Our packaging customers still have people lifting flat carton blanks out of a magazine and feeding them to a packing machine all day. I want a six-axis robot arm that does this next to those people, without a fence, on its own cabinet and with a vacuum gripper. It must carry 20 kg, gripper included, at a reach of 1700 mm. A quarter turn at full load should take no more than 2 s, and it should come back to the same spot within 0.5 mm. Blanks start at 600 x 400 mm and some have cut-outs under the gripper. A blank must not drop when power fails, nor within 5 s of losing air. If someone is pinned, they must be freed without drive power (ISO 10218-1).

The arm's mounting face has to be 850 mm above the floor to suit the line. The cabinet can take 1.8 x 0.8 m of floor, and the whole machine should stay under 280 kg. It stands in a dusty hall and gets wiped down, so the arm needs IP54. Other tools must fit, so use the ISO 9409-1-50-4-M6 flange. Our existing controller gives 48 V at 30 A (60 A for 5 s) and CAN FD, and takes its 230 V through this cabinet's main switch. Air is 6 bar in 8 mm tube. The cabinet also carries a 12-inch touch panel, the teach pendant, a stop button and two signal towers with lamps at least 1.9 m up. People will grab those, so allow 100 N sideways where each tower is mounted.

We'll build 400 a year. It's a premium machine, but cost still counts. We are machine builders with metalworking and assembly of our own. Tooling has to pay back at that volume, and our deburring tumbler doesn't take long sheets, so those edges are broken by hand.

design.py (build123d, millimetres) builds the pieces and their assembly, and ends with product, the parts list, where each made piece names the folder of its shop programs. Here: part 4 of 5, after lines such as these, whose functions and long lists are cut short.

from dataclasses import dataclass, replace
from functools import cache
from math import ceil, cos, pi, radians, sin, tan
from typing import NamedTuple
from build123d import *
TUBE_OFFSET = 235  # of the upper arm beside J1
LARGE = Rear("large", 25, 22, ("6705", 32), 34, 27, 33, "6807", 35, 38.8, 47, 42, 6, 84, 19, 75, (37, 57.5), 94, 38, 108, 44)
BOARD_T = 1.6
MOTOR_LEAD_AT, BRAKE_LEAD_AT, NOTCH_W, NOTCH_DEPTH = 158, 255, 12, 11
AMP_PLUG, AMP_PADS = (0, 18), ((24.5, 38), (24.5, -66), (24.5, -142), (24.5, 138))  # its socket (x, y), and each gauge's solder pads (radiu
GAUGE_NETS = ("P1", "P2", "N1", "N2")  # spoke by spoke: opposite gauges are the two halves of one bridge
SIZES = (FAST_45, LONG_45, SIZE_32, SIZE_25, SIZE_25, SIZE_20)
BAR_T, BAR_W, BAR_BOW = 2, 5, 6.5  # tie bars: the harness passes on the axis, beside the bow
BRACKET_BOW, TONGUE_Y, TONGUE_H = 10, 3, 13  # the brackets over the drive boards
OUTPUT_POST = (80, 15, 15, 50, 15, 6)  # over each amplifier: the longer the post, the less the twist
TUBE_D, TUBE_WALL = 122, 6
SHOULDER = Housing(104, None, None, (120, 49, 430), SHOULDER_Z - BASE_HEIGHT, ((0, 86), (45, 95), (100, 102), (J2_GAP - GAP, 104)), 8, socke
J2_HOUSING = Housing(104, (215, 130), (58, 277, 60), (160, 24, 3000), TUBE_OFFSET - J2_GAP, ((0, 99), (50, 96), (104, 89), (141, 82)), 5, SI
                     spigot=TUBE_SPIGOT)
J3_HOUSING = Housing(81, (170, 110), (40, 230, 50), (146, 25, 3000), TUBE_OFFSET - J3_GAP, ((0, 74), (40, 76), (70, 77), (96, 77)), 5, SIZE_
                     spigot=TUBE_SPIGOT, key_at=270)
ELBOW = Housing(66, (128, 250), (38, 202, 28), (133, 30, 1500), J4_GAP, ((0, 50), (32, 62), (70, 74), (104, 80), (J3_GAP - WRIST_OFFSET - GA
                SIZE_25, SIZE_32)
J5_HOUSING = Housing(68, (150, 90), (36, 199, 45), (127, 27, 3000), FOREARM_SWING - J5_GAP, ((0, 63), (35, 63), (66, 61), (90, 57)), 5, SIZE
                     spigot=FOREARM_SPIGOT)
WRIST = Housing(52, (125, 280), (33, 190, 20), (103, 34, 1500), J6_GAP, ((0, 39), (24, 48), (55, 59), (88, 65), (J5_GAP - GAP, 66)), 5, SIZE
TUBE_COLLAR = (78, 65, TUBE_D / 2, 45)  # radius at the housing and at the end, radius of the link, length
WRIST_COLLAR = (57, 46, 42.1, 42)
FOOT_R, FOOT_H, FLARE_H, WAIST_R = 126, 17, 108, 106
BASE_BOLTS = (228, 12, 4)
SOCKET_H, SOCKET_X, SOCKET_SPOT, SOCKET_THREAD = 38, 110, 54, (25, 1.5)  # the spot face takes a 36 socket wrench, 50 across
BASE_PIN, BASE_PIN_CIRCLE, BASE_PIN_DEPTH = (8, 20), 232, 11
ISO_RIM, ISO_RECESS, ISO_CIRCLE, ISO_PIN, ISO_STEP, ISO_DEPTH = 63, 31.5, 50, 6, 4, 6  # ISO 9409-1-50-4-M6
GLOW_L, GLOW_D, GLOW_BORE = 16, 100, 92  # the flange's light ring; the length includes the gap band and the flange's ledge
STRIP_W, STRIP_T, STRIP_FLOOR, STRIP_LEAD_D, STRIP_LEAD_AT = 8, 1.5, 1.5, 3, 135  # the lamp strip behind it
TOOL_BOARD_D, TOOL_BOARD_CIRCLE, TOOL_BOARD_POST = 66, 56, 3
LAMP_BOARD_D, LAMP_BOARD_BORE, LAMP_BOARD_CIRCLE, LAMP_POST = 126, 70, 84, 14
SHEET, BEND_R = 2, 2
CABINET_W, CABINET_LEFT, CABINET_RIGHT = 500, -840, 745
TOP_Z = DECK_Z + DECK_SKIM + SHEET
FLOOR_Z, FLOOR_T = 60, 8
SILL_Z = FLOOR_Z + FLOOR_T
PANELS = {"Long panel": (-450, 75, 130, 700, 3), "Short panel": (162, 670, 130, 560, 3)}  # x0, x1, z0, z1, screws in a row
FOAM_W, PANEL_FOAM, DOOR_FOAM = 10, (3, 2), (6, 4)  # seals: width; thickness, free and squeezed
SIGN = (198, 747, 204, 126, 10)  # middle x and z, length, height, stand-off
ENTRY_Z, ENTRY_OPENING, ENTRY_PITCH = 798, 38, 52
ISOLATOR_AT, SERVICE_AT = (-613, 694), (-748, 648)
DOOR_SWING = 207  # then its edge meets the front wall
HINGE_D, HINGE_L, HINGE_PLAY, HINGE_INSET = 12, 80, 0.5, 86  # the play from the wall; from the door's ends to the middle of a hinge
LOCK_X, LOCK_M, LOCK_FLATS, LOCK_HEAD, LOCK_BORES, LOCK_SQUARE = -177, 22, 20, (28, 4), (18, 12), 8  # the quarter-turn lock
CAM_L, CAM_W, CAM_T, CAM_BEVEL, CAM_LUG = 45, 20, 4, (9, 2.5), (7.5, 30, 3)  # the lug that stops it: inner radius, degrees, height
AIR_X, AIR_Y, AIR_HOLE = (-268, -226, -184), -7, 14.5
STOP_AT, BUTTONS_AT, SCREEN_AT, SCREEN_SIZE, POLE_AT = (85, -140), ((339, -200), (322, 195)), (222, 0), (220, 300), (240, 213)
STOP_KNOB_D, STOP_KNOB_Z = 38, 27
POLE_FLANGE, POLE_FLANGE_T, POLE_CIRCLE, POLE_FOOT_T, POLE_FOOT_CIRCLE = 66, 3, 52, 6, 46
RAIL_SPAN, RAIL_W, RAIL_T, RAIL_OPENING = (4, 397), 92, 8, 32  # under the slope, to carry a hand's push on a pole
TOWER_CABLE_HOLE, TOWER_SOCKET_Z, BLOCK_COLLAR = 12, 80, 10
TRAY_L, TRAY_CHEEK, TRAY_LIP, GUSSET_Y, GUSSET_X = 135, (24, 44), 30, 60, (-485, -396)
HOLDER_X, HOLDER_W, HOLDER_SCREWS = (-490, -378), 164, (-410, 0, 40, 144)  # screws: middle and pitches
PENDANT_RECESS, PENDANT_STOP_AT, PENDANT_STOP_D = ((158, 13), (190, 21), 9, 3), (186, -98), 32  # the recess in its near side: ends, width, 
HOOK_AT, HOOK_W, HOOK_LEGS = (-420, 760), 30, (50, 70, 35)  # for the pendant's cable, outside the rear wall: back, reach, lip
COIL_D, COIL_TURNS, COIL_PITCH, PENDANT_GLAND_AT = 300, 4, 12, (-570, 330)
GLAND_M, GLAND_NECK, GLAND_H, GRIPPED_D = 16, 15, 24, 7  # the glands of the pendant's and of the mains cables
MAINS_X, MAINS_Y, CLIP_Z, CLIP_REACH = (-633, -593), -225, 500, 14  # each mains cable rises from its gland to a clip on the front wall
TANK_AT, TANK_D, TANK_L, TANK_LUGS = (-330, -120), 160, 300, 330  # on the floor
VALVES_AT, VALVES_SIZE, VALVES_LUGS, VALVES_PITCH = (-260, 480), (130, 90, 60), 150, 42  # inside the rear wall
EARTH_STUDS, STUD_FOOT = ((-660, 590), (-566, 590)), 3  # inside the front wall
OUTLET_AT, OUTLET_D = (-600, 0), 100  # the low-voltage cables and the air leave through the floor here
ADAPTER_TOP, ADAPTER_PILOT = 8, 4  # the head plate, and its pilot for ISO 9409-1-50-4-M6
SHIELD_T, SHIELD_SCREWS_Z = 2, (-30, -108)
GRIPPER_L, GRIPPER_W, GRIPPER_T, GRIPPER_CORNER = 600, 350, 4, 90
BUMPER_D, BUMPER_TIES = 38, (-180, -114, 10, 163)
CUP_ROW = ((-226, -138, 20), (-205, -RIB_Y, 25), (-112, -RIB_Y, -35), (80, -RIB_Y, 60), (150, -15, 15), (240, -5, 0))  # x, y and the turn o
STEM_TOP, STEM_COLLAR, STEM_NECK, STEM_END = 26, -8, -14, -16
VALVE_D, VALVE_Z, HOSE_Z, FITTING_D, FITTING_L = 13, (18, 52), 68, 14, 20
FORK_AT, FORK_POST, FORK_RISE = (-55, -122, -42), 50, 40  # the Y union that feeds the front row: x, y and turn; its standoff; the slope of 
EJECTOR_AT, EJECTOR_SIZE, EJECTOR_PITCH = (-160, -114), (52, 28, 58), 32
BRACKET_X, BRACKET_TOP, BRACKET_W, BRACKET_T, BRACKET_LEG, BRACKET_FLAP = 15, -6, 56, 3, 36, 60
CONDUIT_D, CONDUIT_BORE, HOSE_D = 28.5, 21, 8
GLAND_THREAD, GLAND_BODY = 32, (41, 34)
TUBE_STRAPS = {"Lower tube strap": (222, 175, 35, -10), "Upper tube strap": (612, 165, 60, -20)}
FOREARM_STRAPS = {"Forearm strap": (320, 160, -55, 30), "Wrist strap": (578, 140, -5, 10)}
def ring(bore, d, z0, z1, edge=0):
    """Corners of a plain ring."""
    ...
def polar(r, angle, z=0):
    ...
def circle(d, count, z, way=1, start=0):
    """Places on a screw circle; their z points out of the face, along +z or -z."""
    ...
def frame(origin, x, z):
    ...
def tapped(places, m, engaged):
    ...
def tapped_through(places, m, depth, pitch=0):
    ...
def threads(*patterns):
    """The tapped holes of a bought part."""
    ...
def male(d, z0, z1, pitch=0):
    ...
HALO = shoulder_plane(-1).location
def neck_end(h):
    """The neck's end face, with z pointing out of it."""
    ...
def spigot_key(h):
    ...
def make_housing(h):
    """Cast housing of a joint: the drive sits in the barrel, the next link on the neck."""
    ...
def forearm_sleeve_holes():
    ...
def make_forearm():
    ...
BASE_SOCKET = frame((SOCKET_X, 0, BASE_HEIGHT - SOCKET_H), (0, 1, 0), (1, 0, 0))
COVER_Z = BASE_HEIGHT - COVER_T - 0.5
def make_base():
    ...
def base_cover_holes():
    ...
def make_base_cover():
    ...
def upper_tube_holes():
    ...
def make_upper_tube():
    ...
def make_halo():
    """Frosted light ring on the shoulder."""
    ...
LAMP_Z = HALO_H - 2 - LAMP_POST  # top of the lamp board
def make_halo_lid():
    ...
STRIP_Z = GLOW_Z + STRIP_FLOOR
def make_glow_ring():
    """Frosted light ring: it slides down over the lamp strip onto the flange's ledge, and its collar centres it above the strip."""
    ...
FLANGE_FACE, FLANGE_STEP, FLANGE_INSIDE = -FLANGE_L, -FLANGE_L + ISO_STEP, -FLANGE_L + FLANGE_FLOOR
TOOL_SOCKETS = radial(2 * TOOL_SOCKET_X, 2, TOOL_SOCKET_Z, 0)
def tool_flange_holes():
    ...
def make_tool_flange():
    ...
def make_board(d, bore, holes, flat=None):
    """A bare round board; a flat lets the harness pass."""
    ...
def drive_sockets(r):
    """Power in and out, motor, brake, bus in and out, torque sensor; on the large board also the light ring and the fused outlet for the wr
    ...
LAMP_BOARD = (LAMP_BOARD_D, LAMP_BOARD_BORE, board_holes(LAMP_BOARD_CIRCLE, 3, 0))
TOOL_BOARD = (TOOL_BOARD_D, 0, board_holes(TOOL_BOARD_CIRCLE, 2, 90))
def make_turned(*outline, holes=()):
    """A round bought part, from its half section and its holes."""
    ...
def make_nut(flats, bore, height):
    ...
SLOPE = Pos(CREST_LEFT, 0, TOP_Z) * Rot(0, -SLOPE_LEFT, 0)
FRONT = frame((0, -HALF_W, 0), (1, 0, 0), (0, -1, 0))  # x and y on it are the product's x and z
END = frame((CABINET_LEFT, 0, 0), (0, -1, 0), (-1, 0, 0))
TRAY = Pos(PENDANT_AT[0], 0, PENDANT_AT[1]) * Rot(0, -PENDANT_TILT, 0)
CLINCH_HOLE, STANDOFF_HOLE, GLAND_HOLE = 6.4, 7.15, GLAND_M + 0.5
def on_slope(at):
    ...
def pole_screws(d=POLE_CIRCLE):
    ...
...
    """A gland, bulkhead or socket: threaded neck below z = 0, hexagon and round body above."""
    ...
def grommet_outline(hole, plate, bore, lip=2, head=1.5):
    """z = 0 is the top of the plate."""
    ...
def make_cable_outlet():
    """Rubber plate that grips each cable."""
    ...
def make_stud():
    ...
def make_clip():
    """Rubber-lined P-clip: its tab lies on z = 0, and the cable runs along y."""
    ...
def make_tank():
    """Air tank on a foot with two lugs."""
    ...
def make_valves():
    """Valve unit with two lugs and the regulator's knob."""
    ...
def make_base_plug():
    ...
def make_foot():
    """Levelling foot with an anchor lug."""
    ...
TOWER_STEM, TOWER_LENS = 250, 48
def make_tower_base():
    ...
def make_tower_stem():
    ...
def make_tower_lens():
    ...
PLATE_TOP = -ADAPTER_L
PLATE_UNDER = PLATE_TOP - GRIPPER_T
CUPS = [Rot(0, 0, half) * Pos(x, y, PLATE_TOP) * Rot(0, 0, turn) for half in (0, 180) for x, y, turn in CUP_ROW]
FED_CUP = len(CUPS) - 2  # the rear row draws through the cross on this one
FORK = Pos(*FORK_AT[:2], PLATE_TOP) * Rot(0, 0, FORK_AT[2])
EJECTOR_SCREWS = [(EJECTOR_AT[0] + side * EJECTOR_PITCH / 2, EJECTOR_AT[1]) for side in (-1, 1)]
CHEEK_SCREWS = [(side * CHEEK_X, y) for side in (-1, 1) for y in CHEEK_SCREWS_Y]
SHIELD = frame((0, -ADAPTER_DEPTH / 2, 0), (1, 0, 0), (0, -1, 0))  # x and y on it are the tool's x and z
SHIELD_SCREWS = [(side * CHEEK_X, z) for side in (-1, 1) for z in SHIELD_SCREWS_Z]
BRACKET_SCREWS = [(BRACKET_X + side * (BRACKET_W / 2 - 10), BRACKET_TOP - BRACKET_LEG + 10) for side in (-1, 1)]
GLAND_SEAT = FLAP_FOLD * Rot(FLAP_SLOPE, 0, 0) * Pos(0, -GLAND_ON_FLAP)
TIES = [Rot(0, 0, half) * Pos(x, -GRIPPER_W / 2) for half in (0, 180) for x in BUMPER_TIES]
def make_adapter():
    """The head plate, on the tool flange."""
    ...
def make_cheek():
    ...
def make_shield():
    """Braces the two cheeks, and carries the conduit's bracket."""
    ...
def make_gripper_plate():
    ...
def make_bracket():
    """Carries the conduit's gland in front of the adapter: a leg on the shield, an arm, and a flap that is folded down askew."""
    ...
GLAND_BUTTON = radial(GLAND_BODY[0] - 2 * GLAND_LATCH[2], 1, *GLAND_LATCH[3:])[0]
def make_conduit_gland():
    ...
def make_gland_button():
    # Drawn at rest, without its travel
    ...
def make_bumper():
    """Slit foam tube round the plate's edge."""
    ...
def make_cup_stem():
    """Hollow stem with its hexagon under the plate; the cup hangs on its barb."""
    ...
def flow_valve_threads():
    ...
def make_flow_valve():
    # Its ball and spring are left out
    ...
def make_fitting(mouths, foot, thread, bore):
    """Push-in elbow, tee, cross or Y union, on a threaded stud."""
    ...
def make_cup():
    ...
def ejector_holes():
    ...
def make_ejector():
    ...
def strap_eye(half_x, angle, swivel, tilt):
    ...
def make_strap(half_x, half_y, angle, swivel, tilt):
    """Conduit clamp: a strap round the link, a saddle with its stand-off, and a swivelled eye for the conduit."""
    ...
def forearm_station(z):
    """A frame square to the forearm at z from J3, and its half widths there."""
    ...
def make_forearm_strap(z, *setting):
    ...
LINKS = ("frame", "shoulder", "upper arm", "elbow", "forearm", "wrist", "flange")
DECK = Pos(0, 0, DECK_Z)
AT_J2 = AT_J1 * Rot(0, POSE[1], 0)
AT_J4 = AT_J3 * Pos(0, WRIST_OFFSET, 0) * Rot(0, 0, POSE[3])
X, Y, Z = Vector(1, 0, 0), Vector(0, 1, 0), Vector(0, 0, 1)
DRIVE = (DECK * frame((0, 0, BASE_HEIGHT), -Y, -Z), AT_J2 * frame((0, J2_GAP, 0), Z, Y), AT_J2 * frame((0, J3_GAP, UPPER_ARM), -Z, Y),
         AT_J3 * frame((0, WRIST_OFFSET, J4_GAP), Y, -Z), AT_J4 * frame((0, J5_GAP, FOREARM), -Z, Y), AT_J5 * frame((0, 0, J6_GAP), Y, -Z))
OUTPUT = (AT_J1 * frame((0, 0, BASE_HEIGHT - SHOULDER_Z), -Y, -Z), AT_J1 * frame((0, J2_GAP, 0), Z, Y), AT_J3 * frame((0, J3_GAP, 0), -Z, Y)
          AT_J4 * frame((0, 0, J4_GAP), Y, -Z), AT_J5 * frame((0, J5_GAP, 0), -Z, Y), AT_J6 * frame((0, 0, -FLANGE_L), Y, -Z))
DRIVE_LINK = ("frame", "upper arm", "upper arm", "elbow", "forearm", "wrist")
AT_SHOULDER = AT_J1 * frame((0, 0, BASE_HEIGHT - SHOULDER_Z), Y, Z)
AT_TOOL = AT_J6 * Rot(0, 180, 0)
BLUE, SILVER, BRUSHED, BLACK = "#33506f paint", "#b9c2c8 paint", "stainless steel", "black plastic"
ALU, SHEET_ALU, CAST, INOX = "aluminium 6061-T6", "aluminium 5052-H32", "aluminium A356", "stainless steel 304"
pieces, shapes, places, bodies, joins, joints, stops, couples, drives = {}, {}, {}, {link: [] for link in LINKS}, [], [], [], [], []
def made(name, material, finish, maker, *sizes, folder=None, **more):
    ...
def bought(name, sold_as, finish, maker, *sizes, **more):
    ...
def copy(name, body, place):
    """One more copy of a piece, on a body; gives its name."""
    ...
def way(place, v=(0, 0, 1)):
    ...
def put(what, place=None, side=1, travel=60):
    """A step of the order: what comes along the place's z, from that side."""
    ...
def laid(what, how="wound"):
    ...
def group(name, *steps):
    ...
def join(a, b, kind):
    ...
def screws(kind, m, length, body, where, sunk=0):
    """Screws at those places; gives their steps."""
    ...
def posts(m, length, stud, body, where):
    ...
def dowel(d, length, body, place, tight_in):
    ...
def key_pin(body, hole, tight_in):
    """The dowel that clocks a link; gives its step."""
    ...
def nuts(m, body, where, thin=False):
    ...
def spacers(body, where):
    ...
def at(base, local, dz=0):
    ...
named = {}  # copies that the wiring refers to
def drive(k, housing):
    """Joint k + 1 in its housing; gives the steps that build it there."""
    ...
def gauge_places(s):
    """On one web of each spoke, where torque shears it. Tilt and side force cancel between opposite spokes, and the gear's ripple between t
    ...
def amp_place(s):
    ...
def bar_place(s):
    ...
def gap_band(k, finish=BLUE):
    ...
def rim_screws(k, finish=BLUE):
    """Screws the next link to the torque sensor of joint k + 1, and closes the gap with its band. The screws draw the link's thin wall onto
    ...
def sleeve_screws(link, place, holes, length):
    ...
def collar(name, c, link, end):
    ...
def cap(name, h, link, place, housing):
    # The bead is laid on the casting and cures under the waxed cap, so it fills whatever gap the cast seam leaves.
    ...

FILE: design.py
# ---------------------------------------------------------------- the arm, from the base out
def arm():
    base = copy(made("Base", CAST, SILVER, make_base), "frame", DRIVE[0])
    plug_kind = "M23 hybrid connector, 2 power and 6 signal contacts, 30 A"
    socket = copy(bought("Base socket", plug_kind, "nickel", make_hex_fitting, 36, SOCKET_THREAD[0], 14, 23, 16, 0, grams=70,
                         threads=male(SOCKET_THREAD[0], 0, -14, SOCKET_THREAD[1])), "frame", DRIVE[0] * BASE_SOCKET)
    shoulder = copy(made("Shoulder housing", CAST, BLUE, make_housing, SHOULDER), "shoulder", AT_SHOULDER)
    barrels = (("J2", J2_HOUSING), ("J3", J3_HOUSING), ("Elbow", ELBOW), ("J5", J5_HOUSING), ("Wrist", WRIST))
    housings = [base] + [copy(made(f"{name} housing", CAST, BLUE, make_housing, h), DRIVE_LINK[k], DRIVE[k]) for k, (name, h) in enumerate(barrels, 1)]
    built = [drive(k, housing) for k, housing in enumerate(housings)]
    keys = [[key_pin(DRIVE_LINK[k], DRIVE[k] * spigot_key(h).places[0], housings[k])] if h.spigot else [] for k, (_, h) in enumerate(barrels, 1)]
    modules = [group(f"J{k + 1} joint", *built[k][:4], put(housings[k]), *keys[k - 1], *built[k][4:]) for k in range(1, 6)]
    lower, upper, last = DRIVE[1] * neck_end(J2_HOUSING), DRIVE[2] * neck_end(J3_HOUSING), DRIVE[4] * neck_end(J5_HOUSING)
    tube = copy(made("Upper arm tube", ALU, SILVER, make_upper_tube), "upper arm", lower * Rot(0, 0, 90))
    forearm = copy(made("Forearm", CAST, BLUE, make_forearm), "forearm", AT_J4)
    tube_holes = upper_tube_holes()
    # The three spigots are bonded with structural epoxy, which fills their play; the screws hold them while it cures, and after.
    for sleeve, k in ((tube, 1), (tube, 2), (forearm, 4)):
        join(sleeve, housings[k], "glue")

    flange = copy(made("Tool flange", ALU, "aluminium", make_tool_flange), "flange", OUTPUT[5])
    glow = copy(made("Flange light ring", "PC", "#8fc8ff plastic", make_glow_ring), "flange", OUTPUT[5])
    tool_board = copy(made("Tool board", "FR4", "green plastic", make_board, *TOOL_BOARD), "flange", OUTPUT[5] * Pos(0, 0, FLANGE_INSIDE + TOOL_BOARD_POST))
    on_floor = at(OUTPUT[5], circle(TOOL_BOARD_CIRCLE, 2, FLANGE_INSIDE, 1, 90))
    tool_socket = bought("Tool socket", "M8 panel socket, 8 pins, with leads", "nickel", make_hex_fitting, 11, 8, 9, 9, 6, 0, grams=6,
                         threads=male(8, 0, -9, 1))
    tool_sockets = [put(copy(tool_socket, "flange", p), p, 1, 15) for p in at(OUTPUT[5], TOOL_SOCKETS)]
    strip = copy(bought("Lamp strip", f"blue COB LED strip 24 V 1.5 W, {STRIP_W} wide, self-adhesive, with leads", "white plastic", make_turned,
                        *ring(GLOW_BORE - 0.1, GLOW_BORE + 2 * STRIP_T, STRIP_Z, STRIP_Z + STRIP_W), grams=4, flexible=True), "flange", OUTPUT[5])
    join(glow, flange, "glue")
    join(strip, flange, "glue")

    top = AT_SHOULDER * HALO
    halo = copy(made("Shoulder light ring", "PC", "#35d2ff plastic", make_halo), "shoulder", top)
    lid = copy(made("Light ring lid", "PC-ABS", BLUE, make_halo_lid), "shoulder", top)
    lamps = copy(made("Lamp board", "FR4", "white plastic", make_board, *LAMP_BOARD), "shoulder", top * Pos(0, 0, LAMP_Z - BOARD_T))
    join(lid, halo, "glue")
    join(halo, "Shoulder cap-1", "glue")
    cover = copy(made("Base cover", ALU, "aluminium", make_base_cover), "frame", DRIVE[0] * Pos(0, 0, COVER_Z))

    return group(
        "arm", *built[0][:4], put(base), *built[0][4:], put(socket, DRIVE[0] * BASE_SOCKET, 1, 25), *modules,
        put(shoulder, AT_SHOULDER, 1, 80), *rim_screws(0),
        put("@J2 joint", DRIVE[1], 1, 50), *rim_screws(1),
        put(tube, lower, 1, 45), *sleeve_screws("upper arm", lower * Rot(0, 0, 90), tube_holes[0], 16),
        put("@J3 joint", upper, -1, 45), *sleeve_screws("upper arm", lower * Rot(0, 0, 90), tube_holes[2], 16),
        put("@J4 joint", DRIVE[2], -1, 50), *rim_screws(2),
        group("forearm", put(forearm), put("@J5 joint", last, -1, 40), *sleeve_screws("forearm", AT_J4, forearm_sleeve_holes()[0], 16)),
        put("@forearm", DRIVE[3], -1, 120), *rim_screws(3),
        put("@J6 joint", DRIVE[4], -1, 50), *rim_screws(4, SILVER),
        group("tool flange", put(flange), laid(strip), put(glow, OUTPUT[5], 1, 25), gap_band(5), *tool_sockets, spacers("flange", on_floor),
              put(tool_board, OUTPUT[5], 1, 45), *screws("ISO4762", 3, 10, "flange", on_floor, -TOOL_BOARD_POST - BOARD_T)),
        put("@tool flange", OUTPUT[5], -1, 30), *screws("ISO4762", 4, 40, "flange", at(OUTPUT[5], tool_flange_holes()[0].places), 4.5),
        *collar("Tube collar", TUBE_COLLAR, "upper arm", lower * Rot(0, 0, 0)), *collar("Tube collar", TUBE_COLLAR, "upper arm", upper),
        *collar("Wrist collar", WRIST_COLLAR, "forearm", last),
        *cap("Shoulder", SHOULDER, "shoulder", AT_SHOULDER, shoulder),
        group("light ring", put(halo), put(lid, top, 1, 20), put(lamps, top, -1, 15),
              *screws("TAPPING", 2.9, 9.5, "shoulder", at(top, circle(LAMP_BOARD_CIRCLE, 3, LAMP_Z - BOARD_T, -1)))),
        put("@light ring", top, 1, 25),
        *[step for k, (name, h) in enumerate(barrels, 1) for step in cap(name, h, DRIVE_LINK[k], DRIVE[k], housings[k])],
        put(cover, DRIVE[0], 1, 20), *screws("ISO10642", 3, 8, "frame", at(DRIVE[0] * Pos(0, 0, COVER_Z), base_cover_holes().places)))


# ---------------------------------------------------------------- the pedestal
def clinch_nuts(sheet, face, where):
    """Of the hardened kind that is made for stainless sheet."""
    m, d, high, shank = 5, 8.7, 2, 0.9
    name = bought(f"Clinch nut M{m}", f"CLINCH M{m}", BRUSHED, make_turned, (m / 2, -shank), (CLINCH_HOLE / 2, -shank), (CLINCH_HOLE / 2, 0), (d / 2, 0),
                  (d / 2, high), (m / 2, high))
    names = [copy(name, "frame", face * Pos(*p, -SHEET) * Rot(180, 0, 0)) for p in where]
    for nut in names:
        join(nut, sheet, "press")
    return put(names, face, -1, 8)


def panel_stops(wall):
    """The panels are screwed down onto these, which leaves their foam squeezed by a third."""
    # The head sinks into the wall; it is drawn proud
    r, top = STANDOFF_HOLE / 2, PANEL_FOAM[1]
    name = bought("Clinch standoff M5", f"self-clinching standoff M5 x {SHEET + top}, threaded through, for stainless sheet", BRUSHED, make_turned,
                  (2.5, -SHEET - 0.4), (4, -SHEET - 0.4), (4, -SHEET), (r, -SHEET), (r, top), (2.5, top), material=INOX,
                  threads=threads(tapped_through([Pos(0, 0, top)], 5, SHEET + top + 0.4)))
    names = [copy(name, "frame", FRONT * Pos(*p)) for p in PANEL_SCREWS]
    for stop in names:
        join(stop, wall, "press")
    return put(names, FRONT, -1, 8)


def studs(sheet, where):
    names = [copy(bought("Weld stud", "weld stud M6 x 10 with foot", BRUSHED, make_stud, material=INOX, threads=male(6, STUD_FOOT + 10, STUD_FOOT)), "frame", p)
             for p in where]
    for stud in names:
        join(stud, sheet, "weld")
    return put(names, where[0], 1, 10)


def grommet(hole, plate, bore, place, head=1.5):
    return put(copy(bought(f"Grommet {hole}x{plate}", f"grommet for a hole of {hole} in {plate} thick, head {head} high", "black rubber", make_turned,
                           *grommet_outline(hole, plate, bore, head=head), material="rubber EPDM"), "frame", place), place, 1, plate + 5)


def inside(what, place, lift):
    """A step inside the cabinet: in by the end opening, and last along the place's z."""
    near, middle = (place * Pos(0, 0, lift)).position, DOOR_MIDDLE
    turns = [place.position, near, Vector(near.X, 0.8 * near.Y, middle), Vector(near.X, 0, middle), Vector(CABINET_LEFT - 200, 0, middle)]
    return {**put(what), "path": [b - a for a, b in zip(turns, turns[1:]) if (b - a).length > 1]}


def device(name, sold_as, place, front, block, *more):
    """A panel device: its front goes in from outside, its contact block screws on from inside."""
    # Buttons and knobs are drawn at rest, without their travel
    head = copy(bought(name, sold_as, *front, grams=40, threads=male(22, 0, -14, 1.5)), "frame", place)
    rear = copy(bought(f"{name} block", sold_as, "grey plastic", make_contact_block, *block, grams=50,
                       threads=[{"male": False, "d": 22, "pitch": 1.5, "from": [0, 0, -SHEET], "to": [0, 0, -15]}]), "frame", place)
    steps = [put(head, place, 1, 20), inside(rear, place, -18)]
    for title, finish, lift, *maker in more:
        steps.append(put(copy(bought(title, sold_as, finish, *maker, grams=20), "frame", place * Pos(0, 0, lift)), place, 1, 30))
    return steps


REAR = Pos(0, CABINET_W - SHEET, 0) * FRONT  # the rear wall's inner face
VALVES = REAR * Pos(*VALVES_AT, STUD_FOOT)
EARTHS = [FRONT * Pos(*p, -SHEET) * Rot(180, 0, 0) for p in EARTH_STUDS]
CLIPS = [FRONT * Pos(x + side * CLIP_REACH, CLIP_Z, -SHEET - STUD_FOOT) * Rot(180, 0, 90 + 90 * side) for x, side in zip(MAINS_X, (-1, 1))]
TANK = Pos(*TANK_AT, SILL_Z + STUD_FOOT)
BEHIND = REAR * Pos(0, 0, -SHEET) * Rot(0, 180, 0)  # the rear wall's outer face; x on it is the product's -x
HOOK, PENDANT_GLAND = (BEHIND * Pos(-x, z) for x, z in (HOOK_AT, PENDANT_GLAND_AT))
MAINS_GLANDS = [Pos(x, MAINS_Y, SILL_Z) for x in MAINS_X]


def cable_gland(place, wall):
    """Its body stands on the place, and its nut behind the wall."""
    kind = f"stainless cable gland M{GLAND_M} with strain relief and lock nut, for cables of 5 to 9"
    return (copy(bought("Cable gland", kind, BRUSHED, make_hex_fitting, 20, GLAND_M, GLAND_NECK, 19, GLAND_H, GRIPPED_D, grams=30,
                        threads=male(GLAND_M, 0, -GLAND_NECK, 1.5)), "frame", place),
            copy(bought("Cable gland nut", kind, BRUSHED, make_nut, 20, GLAND_M, 4, grams=4, threads=threads(tapped_through([Pos(0, 0, 4)], GLAND_M, 4, 1.5))),
                 "frame", place * Pos(0, 0, -wall - 4)))

def pedestal():
    up, top = Pos(), Pos(0, 0, TOP_Z)
    floor = copy(made("Floor plate", INOX, BRUSHED, make_floor), "frame", Pos(0, 0, FLOOR_Z))
    columns = [copy(made("Column", INOX, BRUSHED, make_column), "frame", Pos(*p, SILL_Z)) for p in COLUMNS]
    deck = copy(made("Deck plate", INOX, BRUSHED, make_deck), "frame", Pos(0, 0, DECK_UNDER))
    front, rear = copy(made("Front wall", INOX, BRUSHED, make_wall, True), "frame", FRONT), copy(made("Rear wall", INOX, BRUSHED, make_wall, False),
                                                                                                 "frame", REAR)
    end, roof = copy(made("End frame", INOX, BRUSHED, make_end_frame), "frame", END), copy(made("Roof", INOX, BRUSHED, make_roof), "frame", up)
    tray = copy(made("Pendant tray", INOX, BRUSHED, make_tray), "frame", TRAY)
    gussets = [copy(made("Gusset", INOX, BRUSHED, make_gusset), "frame", Pos(0, y, 0) * Rot(90, 0, 0)) for y in (-GUSSET_Y, GUSSET_Y)]
    holder = copy(made("Holder plate", INOX, BRUSHED, make_holder_plate), "frame", top)
    rails = [copy(made(name, INOX, BRUSHED, make_rail, side), "frame", SLOPE * Pos(0, 0, -SHEET - RAIL_T))
             for name, side in (("Front rail", -1), ("Rear rail", 1))]
    gutters = [copy(made("Gutter", INOX, BRUSHED, make_gutter), "frame", END * Pos(*END_MIDDLE) * Rot(0, 0, turn)) for turn in (0, 180)]
    hook = copy(made("Cable hook", INOX, BRUSHED, make_hook), "frame", HOOK)
    # All seams are TIG welded.
    for a, b in [(c, p) for c in columns for p in (floor, deck)] + [(w, p) for w in (front, rear) for p in (floor, roof, end, deck)] + [(end, floor),
            (roof, floor), (roof, deck), (hook, rear), gutters] + [(g, p) for g in gussets for p in (holder, tray)] + [(g, end) for g in gutters]:
        join(a, b, "weld")
    for rail, wall in zip(rails, (front, rear)):
        join(rail, wall, "weld")
        join(rail, roof, "weld")
    way_out = copy(bought("Cable outlet", f"membrane cable entry plate for a hole of {OUTLET_D}", "grey rubber", make_cable_outlet, material="rubber EPDM"),
                   "frame", Pos(*OUTLET_AT, SILL_Z))
    join(way_out, floor, "press")
    lugs, tank_lugs = ([unit * Pos(side * pitch / 2, 0) for side in (-1, 1)] for unit, pitch in ((VALVES, VALVES_LUGS), (TANK, TANK_LUGS)))
    steps = [group("front wall", put(front), clinch_nuts(front, FRONT, SIGN_SCREWS), panel_stops(front),
                   studs(front, EARTHS + [p * Pos(0, 0, -STUD_FOOT) for p in CLIPS])),
             group("rear wall", put(rear), studs(rear, [p * Pos(0, 0, -STUD_FOOT) for p in lugs]), put(hook, HOOK)),
             group("end frame", put(end), *[put(g, END) for g in gutters]),
             group("roof", put(roof), clinch_nuts(roof, top, grid(*HOLDER_SCREWS))), group("pendant holder", put(holder), put(gussets, up), put(tray, TRAY)),
             put(floor), studs(floor, [p * Pos(0, 0, -STUD_FOOT) for p in tank_lugs]), put(columns, up), put(deck, up), put("@front wall", FRONT),
             put("@rear wall", REAR, -1), put("@end frame", END), put(rails, SLOPE), put("@roof", up, 1, 800), put("@pendant holder", up),
             *screws("ISO7380", 5, 8, "frame", [top * Pos(*p, SHEET) for p in grid(*HOLDER_SCREWS)]), laid(way_out, "opened")]
    for place in MAINS_GLANDS:
        gland, nut = cable_gland(place, FLOOR_T)
        steps += [inside(gland, place, 25), put(nut, up, -1, 15)]
    gland, nut = cable_gland(PENDANT_GLAND, SHEET)
    steps += [put(gland, PENDANT_GLAND, 1, 20), inside(nut, PENDANT_GLAND, -25)]
    for place in CLIPS:
        clip = copy(bought("Cable clip", f"rubber-lined P-clip for a cable of {GRIPPED_D}, M6", BRUSHED, make_clip, grams=5), "frame", place)
        steps += [inside(clip, place, 20), inside(nuts(6, "frame", [place * Pos(0, 0, 1)]), place, 20)]

    foot = bought("Foot", "stainless levelling foot M16 with anchor lug", BRUSHED, make_foot, material=INOX, threads=male(16, SILL_Z + 30, 25))
    for k, (x, y) in enumerate(FEET):
        leg, (low, high) = copy(foot, "frame", Pos(x, y) * Rot(0, 0, 180 * (y < 0))), nuts(16, "frame",
                                                                                           [Pos(x, y, FLOOR_Z) * Rot(180, 0, 0), Pos(x, y, SILL_Z)])
        steps += [group(f"foot {k + 1}", put(leg), put(low, up)), put(f"@foot {k + 1}", up, -1, 50), inside(high, Pos(x, y, SILL_Z), 35)]

    tower = "signal tower 24 V, three LED lights, on a stem"
    for k, side in enumerate((-1, 1)):
        seat = on_slope((POLE_AT[0], side * POLE_AT[1]))
        root = seat * Pos(0, 0, POLE_FOOT_T)
        head = root * POLE_HEAD * Pos(0, 0, POLE_FLANGE_T)
        pole = copy(made("Pole", INOX, "chrome", make_pole), "frame", root)
        flanges = [copy(made("Pole foot", INOX, BRUSHED, make_pole_foot), "frame", seat),
                   copy(made("Pole flange", INOX, BRUSHED, make_pole_flange), "frame", root * POLE_HEAD)]
        for flange in flanges:
            join(flange, pole, "weld")
        stand = copy(bought("Tower base", tower, BLACK, make_tower_base, grams=45), "frame", head)
        stem = copy(bought("Tower stem", tower, SILVER, make_tower_stem, grams=180), "frame", head)
        lenses = [copy(bought(f"Tower lens {colour}", tower, f"{colour} plastic", make_tower_lens, grams=60), "frame",
                       head * Pos(0, 0, TOWER_STEM + 60 + n * TOWER_LENS)) for n, colour in enumerate(("green", "orange", "red"))]
        steps += [group(f"pole {k + 1}", put(pole), put(flanges[0], seat, -1), put(flanges[1], head), grommet(TOWER_CABLE_HOLE, POLE_FLANGE_T, 6, head)),
                  grommet(TOWER_CABLE_HOLE, RAIL_T, 6, seat * Pos(0, 0, -SHEET), SHEET + POLE_FOOT_T + 2), put(f"@pole {k + 1}", seat, 1, 15),
                  *screws("ISO7380", 6, 16, "frame", at(root, pole_screws(POLE_FOOT_CIRCLE))),
                  put(stand, head), *screws("ISO4762", 4, 16, "frame", at(head, pole_screws(), 6)),
                  put(nuts(4, "frame", [p * Rot(180, 0, 0) for p in at(head, pole_screws(), -POLE_FLANGE_T)]), head, -1, 10),
                  put(stem, head), *[put(lens, head) for lens in lenses]]

    steps += device("Stop guard", "emergency stop button with guard, two break contacts", on_slope(STOP_AT), ("yellow plastic", make_stop_guard), (30, 40, 38),
                    ("Stop knob", "red plastic", STOP_KNOB_Z, make_mushroom, STOP_KNOB_D))
    steps += device("Isolator", "main switch with overcurrent trip, 2 poles, 230 V 10 A", FRONT * Pos(*ISOLATOR_AT), ("yellow plastic", make_isolator_plate),
                    (50, 50, 50), ("Isolator knob", "red plastic", 0, make_isolator_knob))
    steps += device("Service port", "RJ45 panel coupler with dust cap", FRONT * Pos(*SERVICE_AT), (BLACK, make_service_port), (20, 20, 22))
    for place in BUTTONS_AT:
        steps += device("Push button", "push button 22 mm, 24 V, one make contact", on_slope(place), ("#a9cfe0 plastic", make_head, 30, 9), (24, 24, 30))
    panel_pc = "touch panel 12 inch, 24 V 15 W, with clamping frame"
    screen = copy(bought("Touch panel", panel_pc, "#3c4650 plastic", make_screen, grams=1500, threads=threads(tapped(SCREEN_SCREWS, 4, 7))), "frame",
                  on_slope(SCREEN_AT))
    glass = copy(bought("Touch panel glass", panel_pc, "#8a93a3 plastic", make_glass, SCREEN_SIZE[0] - 30, SCREEN_SIZE[1] - 40, grams=100), "frame",
                 on_slope(SCREEN_AT) * Pos(0, 0, 7))
    clamp = copy(bought("Touch panel clamp", panel_pc, BLACK, make_screen_clamp, grams=230), "frame", on_slope(SCREEN_AT))
    join(glass, screen, "glue")
    steps += [put(screen, SLOPE), put(glass, SLOPE), inside(clamp, on_slope(SCREEN_AT), -45),
              inside(screws("ISO4762", 4, 10, "frame", at(on_slope(SCREEN_AT), SCREEN_SCREWS, 3))[0]["put"], on_slope(SCREEN_AT), -45)]

    union = "push-in bulkhead union for 8 mm tube"
    for x in AIR_X:
        place = Pos(x, AIR_Y, TOP_Z)
        steps += [put(copy(bought("Air union", union, "nickel", make_hex_fitting, 17, 14, 18, 13, 12, 6, grams=25, threads=male(14, 0, -18, 1)),
                           "frame", place), up),
                  inside(copy(bought("Air union nut", union, "nickel", make_nut, 17, 14, 4, grams=4, threads=threads(tapped_through([Pos(0, 0, 4)], 14, 4, 1))),
                              "frame", place * Pos(0, 0, -SHEET - 4)), place, -25)]
    # The two valves of the nozzles stand open without power, and the tank behind the non-return valve feeds them for about 10 s when the air fails.
    valves = copy(bought("Valve unit", "filter regulator 6 bar with non-return valve, pressure switch and three 3/2 solenoid valves 24 V, two of them normally open, "
                         "for 8 mm tube", "light grey plastic", make_valves, grams=950), "frame", VALVES)
    tank = copy(bought("Air tank", "stainless air tank 5 l, 16 bar, with drain and push-in fitting", BRUSHED, make_tank, grams=3600), "frame", TANK)
    steps += [inside(valves, VALVES, 15), *[inside(nuts(6, "frame", [p * Pos(0, 0, 3)]), p, 100) for p in lugs],
              inside(tank, TANK, 40), *[inside(nuts(6, "frame", [p * Pos(0, 0, 3)]), p, 200) for p in tank_lugs]]
    entry = copy(bought("Cable entry", "cable entry frame with split insert for a 12 mm cable", "light grey plastic", make_entry, grams=45,
                        threads=threads(entry_holes())), "frame", FRONT * Pos(0, ENTRY_Z))
    steps += [inside(entry, FRONT * Pos(0, ENTRY_Z), -60), *screws("ISO7380", 5, 10, "frame", [FRONT * Pos(*p) for p in ENTRY_SCREWS])]

    teach = "teach pendant 10.1 inch with stop button"
    pendant = copy(bought("Pendant", teach, "#2b2f35 plastic", make_pendant, grams=740), "frame", TRAY)
    face = TRAY * PENDANT_FACE
    steps += [put(pendant, TRAY * Rot(0, 90, 0), 1, TRAY_L + 10),
              put(copy(bought("Pendant glass", teach, "#11151a plastic", make_glass, 136, 218, grams=40), "frame", face * Pos(88, 0)), TRAY),
              put(copy(bought("Pendant stop collar", teach, "yellow plastic", make_turned, *ring(2 * PENDANT_STOP_D / 3, PENDANT_STOP_D - 2, 0, 6, 0.5), grams=3),
                       "frame", face * Pos(*PENDANT_STOP_AT)), TRAY),
              put(copy(bought("Pendant stop", teach, "red plastic", make_mushroom, PENDANT_STOP_D, grams=20), "frame", face * Pos(*PENDANT_STOP_AT)), TRAY)]
    join(pendant, tray, "rests")
    return steps


def covers():
    """Closed last, when the cabinet is wired."""
    steps = [*[inside(nuts(6, "frame", [p * Pos(0, 0, STUD_FOOT + 1)]), p, 20) for p in EARTHS],
             posts(5, SIGN[4], 6, "frame", [FRONT * Pos(*p) for p in SIGN_SCREWS]),
             put(copy(made("Name plate", INOX, BRUSHED, make_sign), "frame", FRONT * Pos(0, 0, SIGN[4])), FRONT),
             *screws("ISO7380", 5, 8, "frame", [FRONT * Pos(*p, SIGN[4] + SHEET) for p in SIGN_SCREWS])]
    for name, panel in PANELS.items():
        gasket = copy(bought(f"{name} gasket", f"EPDM foam strip {FOAM_W} x {PANEL_FOAM[0]}, self-adhesive", "black rubber", make_panel_gasket, panel,
                             material="foam"), "frame", FRONT)
        join(gasket, "Front wall-1", "glue")
        steps += [laid(gasket), put(copy(made(name, INOX, BRUSHED, make_panel, panel), "frame", FRONT * Pos(0, 0, PANEL_FOAM[1])), FRONT),
                  *screws("ISO7380", 5, 8, "frame", [FRONT * Pos(*p, PANEL_FOAM[1] + SHEET) for p in panel_screws(panel)])]
    return steps + end_door()


def end_door():
    """It is held on its foam while the two hinges are welded on."""
    door = copy(made("End cover", INOX, BRUSHED, make_door), "door", END * Pos(0, 0, DOOR_FACE))
    gasket = copy(bought("Door gasket", f"EPDM foam strip {FOAM_W} x {DOOR_FOAM[0]}, self-adhesive", "black rubber", make_door_gasket, material="foam"), "door",
                  END * Pos(0, 0, DOOR_FACE - SHEET - DOOR_FOAM[0]))
    join(gasket, door, "glue")
    kind, inox = f"stainless quarter-turn lock M{LOCK_M}, double bit, sealed, with friction spring and a cam of {CAM_L} for a grip of {LOCK_GRIP}", {"material": INOX}
    housing = copy(bought("Door lock", kind, BRUSHED, make_lock_housing, threads=male(LOCK_M, 0, -20, 1.5), **inox), "door", LOCK)
    nut = copy(bought("Door lock nut", kind, BRUSHED, make_nut, 27, LOCK_M, 5, threads=threads(tapped_through([Pos(0, 0, 5)], LOCK_M, 5, 1.5)), **inox), "door",
               LOCK * Pos(0, 0, -SHEET - 5))
    insert = copy(bought("Door lock insert", kind, BRUSHED, make_lock_insert, threads=threads(cam_thread()), **inox), "lock", LOCK)
    cam = copy(bought("Door lock cam", kind, BRUSHED, make_lock_cam, **inox), "lock", LOCK)
    steps = [group("door", put(door), laid(gasket), put([housing, insert], END), put(nut, END, -1, 45), put(cam, END, -1, 15),
                   *screws("ISO7380", 6, 10, "lock", [LOCK * Pos(0, 0, -LOCK_GRIP - CAM_T) * Rot(180, 0, 0)])),
             {**put("@door"), "path": [way(END, (CAM_W, 0, 0)), way(END, (0, 0, 60))]}]
    for place in HINGES:
        halves = [copy(bought(name, f"stainless weld-on hinge {HINGE_D} x {HINGE_L}", BRUSHED, make_hinge_half, side, **inox), body, place)
                  for name, side, body in (("Hinge pin half", -1, "frame"), ("Hinge socket half", 1, "door"))]
        join(halves[0], "Front wall-1", "weld")
        join(halves[1], door, "weld")
        steps.append(put(halves, FRONT, 1, 20))
    joints.append({"name": "door", "type": "hinge", "on": "frame", "moves": "door", "at": HINGES[0].position, "axis": Z, "range": [0, DOOR_SWING],
                   "after": {"lock": 90}, "holds_by": "hand", "lifts_off": True})
    joints.append({"name": "lock", "type": "hinge", "on": "door", "moves": "lock", "at": LOCK.position, "axis": -way(END), "range": [0, 90],
                   "holds_by": [housing, insert]})
    stops.extend([{"joint": "door", "at": DOOR_SWING, "between": [door, "Front wall-1"]}, *[{"joint": "lock", "at": a, "between": [cam, housing]} for a in (0, 90)]])
    return steps


def mounting():
    d, m, count = BASE_BOLTS
    pins = [dowel(*BASE_PIN, "frame", DECK * p, "Deck plate-1") for p in circle(BASE_PIN_CIRCLE, 2, -BASE_PIN[1] / 2)]
    plug = copy(bought("Base plug", pieces["Base socket"]["bought"], "nickel", make_base_plug, grams=120), "frame", DRIVE[0] * BASE_SOCKET)
    bolts = [{**put(screws("ISO4762", m, 35, "frame", [DECK * p])[0]["put"]), "path": [Z * 37, Vector(p.position.X, p.position.Y)]}
             for p in circle(d, count, FOOT_H, 1, 45)]
    return [put(pins, DECK), put("@arm", DECK, 1, 30), *bolts, put(plug, DRIVE[0] * BASE_SOCKET, 1, 20)]


# ---------------------------------------------------------------- the gripper and its conduit
def gripper():
    """All its screws and nuts are set with threadlocker."""
    tool, hand = AT_TOOL, "flange"
    adapter = copy(made("Gripper adapter", ALU, "aluminium", make_adapter), hand, tool)
    cheeks = [copy(made("Adapter cheek", ALU, "aluminium", make_cheek), hand, tool * Rot(0, 0, turn)) for turn in (0, 180)]
    shield = copy(made("Adapter shield", SHEET_ALU, "black paint", make_shield), hand, tool * SHIELD)
    plate = copy(made("Gripper plate", SHEET_ALU, "aluminium", make_gripper_plate), hand, tool)
    bracket = copy(made("Conduit bracket", SHEET_ALU, "black paint", make_bracket), hand, tool)
    bumper = copy(bought("Bumper", "foam edge guard, round 38, slit", "#f2c81e plastic", make_bumper, material="foam", grams=190), hand,
                  tool * Pos(0, 0, PLATE_TOP - GRIPPER_T / 2))
    join(bumper, plate, "glue")
    steps, below = [put(plate)], Rot(180, 0, 0)
    # A flow valve shuts the holder of a cup that lies open, so the other cups of its row keep their vacuum.
    cup_kind, valve_top = "bellows suction cup 40, polyurethane, on a hollow aluminium stem M10", VALVE_Z[1]
    for k, place in enumerate(at(tool, CUPS)):
        kind, mouths = (("elbow", (180,)) if k % len(CUP_ROW) in (0, len(CUP_ROW) - 1) else ("cross", (0, 90, 180)) if k == FED_CUP else ("tee", (0, 180)))
        cup = [copy(bought("Cup stem", cup_kind, "aluminium", make_cup_stem, material=ALU, threads=male(10, STEM_TOP, -GRIPPER_T)), hand, place),
               copy(bought("Suction cup", cup_kind, "#2fae7a plastic", make_cup, material="TPU", grams=9), hand, place)]
        valve = copy(bought("Flow valve", "vacuum flow valve M10 to M8 x 1, anodised aluminium", "#1c5fd0 paint", make_flow_valve, material=ALU,
                            threads=threads(*flow_valve_threads())), hand, place)
        named["fitting", k] = copy(bought(f"Cup {kind}", f"push-in swivel {kind} M8 x 1 for 8 mm tube", BLACK, make_fitting, [(a,) for a in mouths], valve_top, 8, 5,
                                          grams=6 + 3 * len(mouths), threads=male(8, valve_top, valve_top - 6, 1)), hand, place)
        steps += [put(cup, tool, -1, 35), put(nuts(10, hand, [place], True), tool, 1, 30), put(valve, tool, 1, 15), put(named["fitting", k], tool, 1, 10)]
    fork = copy(bought("Y union", "push-in Y union for 8 mm tube, with a mounting stud M5", "grey plastic", make_fitting, [(0,), (180,), (180, FORK_RISE)],
                       FORK_POST, 5, 0, grams=15, threads=male(5, FORK_POST, FORK_POST - 6)), hand, tool * FORK)
    steps += [posts(5, FORK_POST, 10, hand, [tool * FORK]), put(nuts(5, hand, [tool * FORK * Pos(0, 0, -GRIPPER_T) * below]), tool, -1, 10), put(fork, tool, 1, 10)]
    ejector = copy(bought("Ejector", "twin vacuum ejector 6 bar with non-return valves, blow-off and two vacuum switches 24 V on an M8 socket", "#dfe8ea plastic",
                          make_ejector, grams=220, threads=threads(ejector_holes())), hand, tool * Pos(*EJECTOR_AT, PLATE_TOP))
    tie = bought("Bumper tie", "cable tie 3.6 x 200", BLACK, make_turned, *ring(BUMPER_D, BUMPER_D + 2.4, -1.8, 1.8), material="PA6", flexible=True)
    ties = [copy(tie, hand, tool * p * Pos(0, 0, PLATE_TOP - GRIPPER_T / 2) * Rot(0, 90, 0)) for p in TIES]
    for one in ties:
        join(one, bumper, "tie")
    steps += [put(ejector, tool), *screws("ISO4762", 5, 10, hand, [tool * Pos(*p, PLATE_UNDER) * below for p in EJECTOR_SCREWS]), laid(bumper), laid(ties, "tied")]

    gland_kind, seat, front = f"conduit gland M32 for conduit {CONDUIT_D}, with release button", tool * GLAND_SEAT, tool * SHIELD
    gland = [copy(bought("Conduit gland", gland_kind, BLACK, make_conduit_gland, grams=35, threads=male(GLAND_THREAD, 0, -12, 1.5)), hand, seat),
             copy(bought("Conduit gland button", gland_kind, "red plastic", make_gland_button, grams=1), hand, seat * GLAND_BUTTON)]
    lock = copy(bought("Conduit gland nut", gland_kind, BLACK, make_nut, 41, GLAND_THREAD, 6, grams=6,
                       threads=threads(tapped_through([Pos(0, 0, 6)], GLAND_THREAD, 6, 1.5))), hand, seat * Pos(0, 0, -BRACKET_T - 6))
    pin = dowel(ISO_PIN, 12, hand, tool * Pos(0, ISO_CIRCLE / 2, -6), adapter)
    return [group("gripper", *steps),
            group("shield", put(shield), put(bracket, front), *screws("ISO7380", 4, 10, hand, [front * Pos(*p, SHIELD_T + BRACKET_T) for p in BRACKET_SCREWS]),
                  put(nuts(4, hand, [front * Pos(*p) * below for p in BRACKET_SCREWS]), front, -1, 10), put(gland, seat, 1, 20), put(lock, seat, -1, 10)),
            group("adapter", put(adapter), put(pin, tool), put(cheeks, tool, -1), *screws("ISO7380", 4, 16, hand, [tool * Pos(*p) for p in CHEEK_SCREWS]),
                  put("@shield", front), *screws("ISO7380", 4, 10, hand, [front * Pos(*p, SHIELD_T) for p in SHIELD_SCREWS])),
            put("@adapter", tool, -1, 15), *screws("ISO4762", 6, 16, hand, at(tool, circle(ISO_CIRCLE, 4, -ADAPTER_TOP, -1, 45))),
            put("@gripper", tool, -1, 90), *screws("ISO4762", 4, 12, hand, [tool * Pos(*p, PLATE_UNDER) * below for p in CHEEK_SCREWS])]


eyes = []  # where the conduit passes each clamp


def straps():
    # Strap, buckle, stand-off and eye are drawn as one rubber piece
    kind, r, names = f"conduit clamp with buckled strap and swivel eye, for conduit {CONDUIT_D}", TUBE_D / 2, []
    for title, (z, *setting) in TUBE_STRAPS.items():
        place = AT_J2 * Pos(0, TUBE_OFFSET, z)
        names.append(copy(bought(title, kind, BLACK, make_strap, r, r, *setting, material="rubber EPDM"), "upper arm", place))
        join(names[-1], "Upper arm tube-1", "clamp")
        eyes.append((names[-1], place * strap_eye(r, *setting)))
    for title, (z, *setting) in FOREARM_STRAPS.items():
        station, half_x, _ = forearm_station(z)
        names.append(copy(bought(title, kind, BLACK, make_forearm_strap, z, *setting, material="rubber EPDM"), "forearm", AT_J4 * station))
        join(names[-1], "Forearm-1", "clamp")
        eyes.append((names[-1], AT_J4 * station * strap_eye(half_x - 0.5, *setting)))
    return [laid(names, "opened")]


# ================================================================ wiring
# Supply, from the controller, which is left out:
#   48 V, 30 A (60 A for 5 s), with a slow fuse of 30 A, two contactors in series and the braking resistor in the controller: base socket, then from drive
#     board to drive board. J4 to J6 hang behind a fuse of 15 A on the board of J3, and the tool behind one of 2 A on the board of J6. Each board feeds
#     its motor (MR60 or MR30 plug), its two encoder readers, 3.3 V to its torque sensor's amplifier, and, through a fuse of 1 A, its 24 V brake by
#     pulses (PH plug). That fuse on the board of J1 also feeds the light ring.
#   STOP_A and STOP_B, 24 V, each from one channel of the controller's safety relay, which reads one contact of the stop buttons and tests the lines with
#     pulses. Every stop is ramped (category 1): the relay's instant contacts make the drives slow the arm along its path, in 0.5 s from full speed,
#     and its delayed contacts open both lines after 0.6 s. On every board A runs the gate supply and B switches its output, and the gate voltage is
#     read back: without either, the motors have no torque and the brakes fall in. Each channel also drops one of the two contactors, so a stop line
#     that chafes onto 48 V goes dead with it.
#   RELEASE, 24 V, 1 A, to move the arm without drive power (ISO 10218-1): from the controller's battery, through a fuse of 1 A and the first push button
#     of the pedestal, so only while that is held. On every board it feeds the logic, the brake and the brake's switch through diodes, and neither the
#     bridge nor its gates. The joint that is chosen on the pendant lifts its brake (0.6 A), and drops it whenever it runs over 5 degrees a second.
#   24 V, 2 A for the tool: made on the tool board, from 48 V, 1.2 A. A fuse of 1 A guards each socket's supply and outputs together, and one of
#     0.25 A the lamp strip. The ejector's two vacuum switches are read by the first socket's inputs.
#   24 V, 2 A: touch panel, push buttons, towers, pendant, air valves and their pressure switch.
#   230 V, 10 A: through the main switch and its trip to the controller; each of the two cables earths the pedestal at a stud of its own.
VOLTS = 48
MOTOR_AWG = {45: 14, 32: 16, 25: 20, 20: 22}
TRUNK_WIRE = ((16, 30),) * 3 + ((20, 15),) * 3  # into each joint: AWG and amps; each pole has two such wires, which bear more twist than a thick one
PAIR, SINGLE = "AWG28 twisted pair", "AWG28 silicone"
BUS_WIRES = (("CAN_H", f"{PAIR} yellow"), ("CAN_L", f"{PAIR} green"), ("STOP_A", f"{SINGLE} orange"), ("STOP_B", f"{SINGLE} pink"), ("GND", f"{SINGLE} grey"),
             ("RELEASE", "AWG26 silicone white"))
RELEASE_AMPS = 0.9  # one brake, and the logic of all boards
SENSOR_WIRES = (("+3V3", f"{PAIR} violet"), ("GND", f"{PAIR} brown"), ("SENSOR_TX", f"{PAIR} white"), ("SENSOR_RX", f"{PAIR} blue"))
TAPE_OFF = 4.5  # from a wall to the middle of the bundle that is taped to it
FLANGE_LOOP = ((2, 6, 6), (8, 15, 6), (0, 22, 6), (-8, 13, 7), (-7, 0, 8), (-9, -12, 13))  # x, y and height over the tool board
PAIR_PITCH, PAIR_FORK = 12, 50  # between the two plugs of a pair; from them to where a long lead forks
SHOULDER_PAIR, TUBE_PAIR_Z, FOREARM_PAIR = frame((40, 0, 175), Z, Y), 610, Pos(0, 17, 235) * Rot(-18, 0, 0)
TUBE_LOOP, FOREARM_LOOP, LOOP_PITCH = (400, 76, 1), (-20, 64, 1), 60  # start, diameter and turns
LOOSE_END_Z = 15  # the cabinet's cables go on under its floor
HOSE = f"blue PU hose {HOSE_D}x{HOSE_D - 2}"
HOSE_TOP = (-275, 25, 1000)
CONDUIT_MOUTH, CONDUIT_HEADING = (-315, 110, 965), (0.2, 0.9, -0.3)
# The loops over J1 and J2, J3 and J4, and J5 and J6 are cut for the joints' whole ranges. Their spare length swings out sideways
CONDUIT_WAY = (((-285, 310, 970), (-260, 515, 960), (-190, 725, 1070), (-120, 760, 1285), (-95, 615, 1410), (-70, 420, 1435)),
               ((85, 255, 1555), (140, 320, 1670)),
               ((245, 75, 1600), (250, -125, 1410), (325, -305, 1260), (505, -365, 1205), (665, -250, 1305), (710, -60, 1525)),
               ((740, 245, 1765), (805, 290, 1680)),
               ((1065, 320, 1735), (1230, 220, 1910), (1300, 50, 2055), (1230, -125, 2100), (1065, -220, 1970), (935, -175, 1670)))
FEED_WAY = ((30, -78, 20), (-10, -86, 3), (-55, -100, 0))  # x, y and height over each port of the ejector
FORK_ARCH, ROW_TURN, FRONT_BOW, REAR_BOW = (-108, -92, 100), (-284, -122), (15, -140, HOSE_Z - 12), (0, 114, HOSE_Z)  # where the hoses on the gripper's plate are led
# Free length of each run of a harness.
VACUUM_HOSES = (120, 103, 150, 64, 52, 52, 150, 64, 52, 52, 41, 150, 190)
GAUGE_LEADS = {45: (65, 60, 65, 65), 32: (45, 40, 45, 45), 25: (31, 28, 31, 34), 20: (23, 20, 23, 26)}

FREE = {**{f"J{k} motor": [{45: 150, 32: 140}.get(s.gear, 120)] for k, s in enumerate(SIZES, 1)}, **{f"J{k} brake": [65] for k in range(1, 7)},
        **{f"J{k} gauge {n}": [length] for k, s in enumerate(SIZES, 1) for n, length in enumerate(GAUGE_LEADS[s.gear], 1)},
        **{f"Vacuum {n}": [length] for n, length in enumerate(VACUUM_HOSES, 1)},
        "Base": [90, 95], "J1 outlet": [60, 60, 65, 65, 330, 110, 135, 140, 150], "J2 inlet": [56, 65, 65, 276, 55, 140, 145],
        "J2 outlet": [150, 150, 110, 630, 38, 45], "J3 inlet": [115, 120, 80, 125, 125], "Elbow": [60, 60, 65, 240, 55, 150, 150],
        "J4 outlet": [55, 50, 60, 250, 80, 75, 80], "J5 inlet": [115, 120, 70, 590, 42, 45], "Wrist": [55, 50, 60, 215, 55, 150, 150],
        "Flange": [50, 60, 180, 50, 95], "Lamp strip": [30], "Tool socket 1": [25], "Tool socket 2": [28], "Robot cable": [235, 1145, 49],
        "Air supply": [255, 270, 300, 1660, 440, 1440, 370, 1370, 310, 300, 290], "Vacuum switches": [165, 210], "Stop button": [760, 49],
        "Push button 1": [665, 49], "Push button 2": [665, 49], "Touch panel": [680, 49], "Service port": [720, 49], "Pendant": [4720, 430, 49],
        "Valves": [600, 49], "Air feed": [580, 49], "Tower 1": [1945, 49], "Tower 2": [1945, 49], "Mains in": [138, 150, 40, 435, 65],
        "Mains out": [138, 150, 40, 435, 65], "Valve hose 1": [407], "Valve hose 2": [407], "Valve hose 3": [407], "Tank hose": [485]}
harnesses = []


def spot(place, *local):
    return (place * Pos(*local)).position


def harness(name, after, ends, holds, runs, **conductors):
    """Runs are (from, points on the way, to), and a cover if they have one."""
    lengths = FREE.get(name, [0] * len(runs))
    runs = [{"via": [a, length, *points, b], **({"cover": cover[0]} if cover else {})} for (a, points, b, *cover), length in zip(runs, lengths)]
    harnesses.append({"name": name, **({"after": after} if after else {}), "ends": ends, "holds": holds, "runs": runs, **conductors})


def outlet(on, by, place, **more):
    """An end that leaves along the place's z, with its pins along x."""
    return {"on": on, "by": by, "at": place.position, "out": way(place), "row": way(place, X), **more}


def plug(k, ref, **more):
    return {"board": named[f"J{k + 1}", "board"], "ref": ref, **more}


def over_plug(k, ref, start):
    """The top of the arch from a place (x, y) over the board to one of its plugs."""
    s = SIZES[k]
    (x, y), height = drive_sockets(s.rear)[ref], {"J1": 42, "J2": 42, "J9": 42, "J3": 44 if s.rear is LARGE else 32, "J4": 17}.get(ref, 36)
    return spot(DRIVE[k], (x + start[0]) / 2, (y + start[1]) / 2, s.board_z + height)


def joint_leads(k):
    """Motor, brake and the four gauges of one joint."""
    s, j, here, out = SIZES[k], f"J{k + 1}", DRIVE[k], OUTPUT[k]
    r, awg, amps = s.rear, MOTOR_AWG[s.gear], round(s.motor[0] / VOLTS, 1)
    exit_z, clear = s.stack_z + s.stack + r.end_turns - 2.2, max(s.motor_d, r.board_d) / 2 + (8 if r is LARGE else 4)
    side = polar(clear, MOTOR_LEAD_AT)
    winding = outlet(named[j, "stator"], "lead", here * frame(polar(s.stator_d / 2 - 2, MOTOR_LEAD_AT, exit_z), polar(1, MOTOR_LEAD_AT + 90),
                                                              polar(1, MOTOR_LEAD_AT)))
    harness(f"{j} motor", named[j, "stator"], {"stator": winding, "plug": plug(k, "J3", after=named[j, "board"])}, {},
            [("stator", [spot(here, polar(s.motor_d / 2 + 1, MOTOR_LEAD_AT, exit_z)), spot(here, side + Z * (s.brake_z + 8)),
                         spot(here, side + Z * (s.board_z + 10)), over_plug(k, "J3", tuple(side))], "plug")],
            wires=[[phase, f"stator.{n}", f"plug.{n}", f"AWG{awg} silicone {colour}", amps]
                   for n, (phase, colour) in enumerate(zip("UVW", ("brown", "black", "grey")), 1)])
    side = polar(r.board_d / 2 + 3.5, BRAKE_LEAD_AT)
    harness(f"{j} brake", named[j, "board"], {"coil": outlet(named[j, "brake"], "lead",
            here * frame(polar(r.brake_d / 2, BRAKE_LEAD_AT, s.brake_z + r.brake_w - 4), polar(1, BRAKE_LEAD_AT + 90), polar(1, BRAKE_LEAD_AT))),
                                              "plug": plug(k, "J4")}, {},
            [("coil", [spot(here, side + Z * s.board_z), over_plug(k, "J4", tuple(side))], "plug")],
            wires=[["AUX", "coil.1", "plug.1", "AWG26 silicone red", 0.6], ["BRAKE", "coil.2", "plug.2", "AWG26 silicone black", 0.6]])
    for n, (gauge, place, (pad_r, pad_angle), half) in enumerate(zip(named[j, "gauges"], gauge_places(s), AMP_PADS, GAUGE_NETS), 1):
        top = (spot(out * place, 0, 0, 3) + spot(out * amp_place(s), polar(pad_r, pad_angle))) / 2 - way(out) * 7.5
        # The second gauge of each bridge is fed the other way round.
        harness(f"{j} gauge {n}", named[j, "amp"], {"gauge": outlet(gauge, "lead", out * place * Pos(0, 0, 0.8)),
                                                    "pads": {"board": named[j, "amp"], "ref": f"J{n + 1}"}}, {}, [("gauge", [top], "pads")],
                wires=[[net, f"gauge.{pin if half[0] == 'P' else 4 - pin}", f"pads.{pin}", f"AWG32 silicone {colour}", 0.01]
                       for pin, (net, colour) in enumerate((("+3V3", "red"), (half, "green"), ("GND", "black")), 1)])


def signals(table, a, b, skip=0):
    """skip: so many pins of the first end come before them."""
    return [[net, f"{a}.{n + skip}", f"{b}.{n}", wire, RELEASE_AMPS if net == "RELEASE" else 0.05] for n, (net, wire) in enumerate(table, 1)]


def supply(k, a, b):
    awg, amps = TRUNK_WIRE[k]
    return [[net, f"{a}.{pin}", f"{b}.{pin}", f"AWG{awg} silicone {colour}", amps / 2]
            for pin, (net, colour) in enumerate((("GND", "black"), ("NEXT>+48V" if k == 3 else "+48V", "red")), 1) for _ in range(2)]


def bar_place_out(k):
    return OUTPUT[k] * amp_place(SIZES[k]) * Pos(0, 0, BOARD_T + OUTPUT_POST[k])


def through_joint(k, plugs):
    """From a board's plugs through its cable tube, tied at both ends of the twist; with the wires of the torque sensor."""
    s, j = SIZES[k], f"J{k + 1}"
    plugs, back, front = {**plugs, f"{j} sensor": "J7"}, f"{j} board tie", f"{j} output tie"
    ends = {name: plug(k, ref) for name, ref in plugs.items()} | {f"{j} amplifier": {"board": named[j, "amp"], "ref": "J1", "after": named[j, "bar"]}}
    holds = {back: {"tie": named[j, "bar"], "at": spot(DRIVE[k] * bar_place(s), 0, 0, TONGUE_H - 5), "along": way(DRIVE[k])},
             front: {"tie": named[j, "output bar"], "at": spot(bar_place_out(k), 0, 0, BAR_T / 2), "along": way(DRIVE[k]), "after": named[j, "bar"]}}
    runs = [(name, [over_plug(k, ref, (0, 0))], back) for name, ref in plugs.items()] + [(back, [], front),
            (front, [spot(bar_place_out(k), AMP_PLUG[0], -0.6 * AMP_PLUG[1], 8)], f"{j} amplifier")]
    return ends, holds, runs, signals(SENSOR_WIRES, f"{j} sensor", f"{j} amplifier")


def past_board(k, start, plugs):
    """From the neck, past the board's flat, to two of its plugs."""
    s = SIZES[k]
    x = s.rear.board_flat + 6.5
    return [(start, [spot(DRIVE[k], max(x, s.motor_d / 2 + 8), dy, s.brake_z + 10), spot(DRIVE[k], x, dy, s.board_z + 4), over_plug(k, ref, (x, dy))], name)
            for (name, ref), dy in zip(plugs.items(), (-5, 5))]


def on_plate(k):
    """On the rim of a drive's rear plate."""
    s = SIZES[k]
    return {"by": "tape", "on": named[f"J{k + 1}", "plate"], "at": spot(DRIVE[k], s.motor_d / 2 + TAPE_OFF, 0, s.brake_z - 4), "along": way(DRIVE[k])}


def taped(k, h):
    """Inside the spigot of a housing."""
    return {"by": "tape", "on": named[f"J{k + 1}", "housing"], "at": spot(DRIVE[k] * neck_end(h), h.spigot[1] / 2 - TAPE_OFF, 0, h.spigot[2] / 2),
            "along": way(DRIVE[k], X)}


def spare_loop(axis, z, d, turns):
    """Turns of spare length round the inside of a link, from z along its axis."""
    return [spot(axis, polar(d / 2, 60 * n, z + LOOP_PITCH * n / 6)) for n in range(round(6 * turns) + 1)]


def plug_pair(k, names, place, after):
    """Two harnesses of the trunk to joint k + 1 meet in a plug for the 48 V and one for the bus, side by side. The first comes from the place's -z,
    and has the sockets. Gives the ends of each."""
    kinds = (("power pair", "XT60" if SIZES[k].rear is LARGE else "XT30", -PAIR_PITCH / 2), ("bus pair", "Micro-Fit 2x3", PAIR_PITCH / 2))
    return [{end: {"by": by, "at": spot(place, 0, y, 0), "out": way(place) * side, "row": way(place, X), "body": LINKS[k], "mates": f"{other}.{end}",
                   "after": after} for end, by, y in kinds} for side, other in zip((-1, 1), reversed(names))]
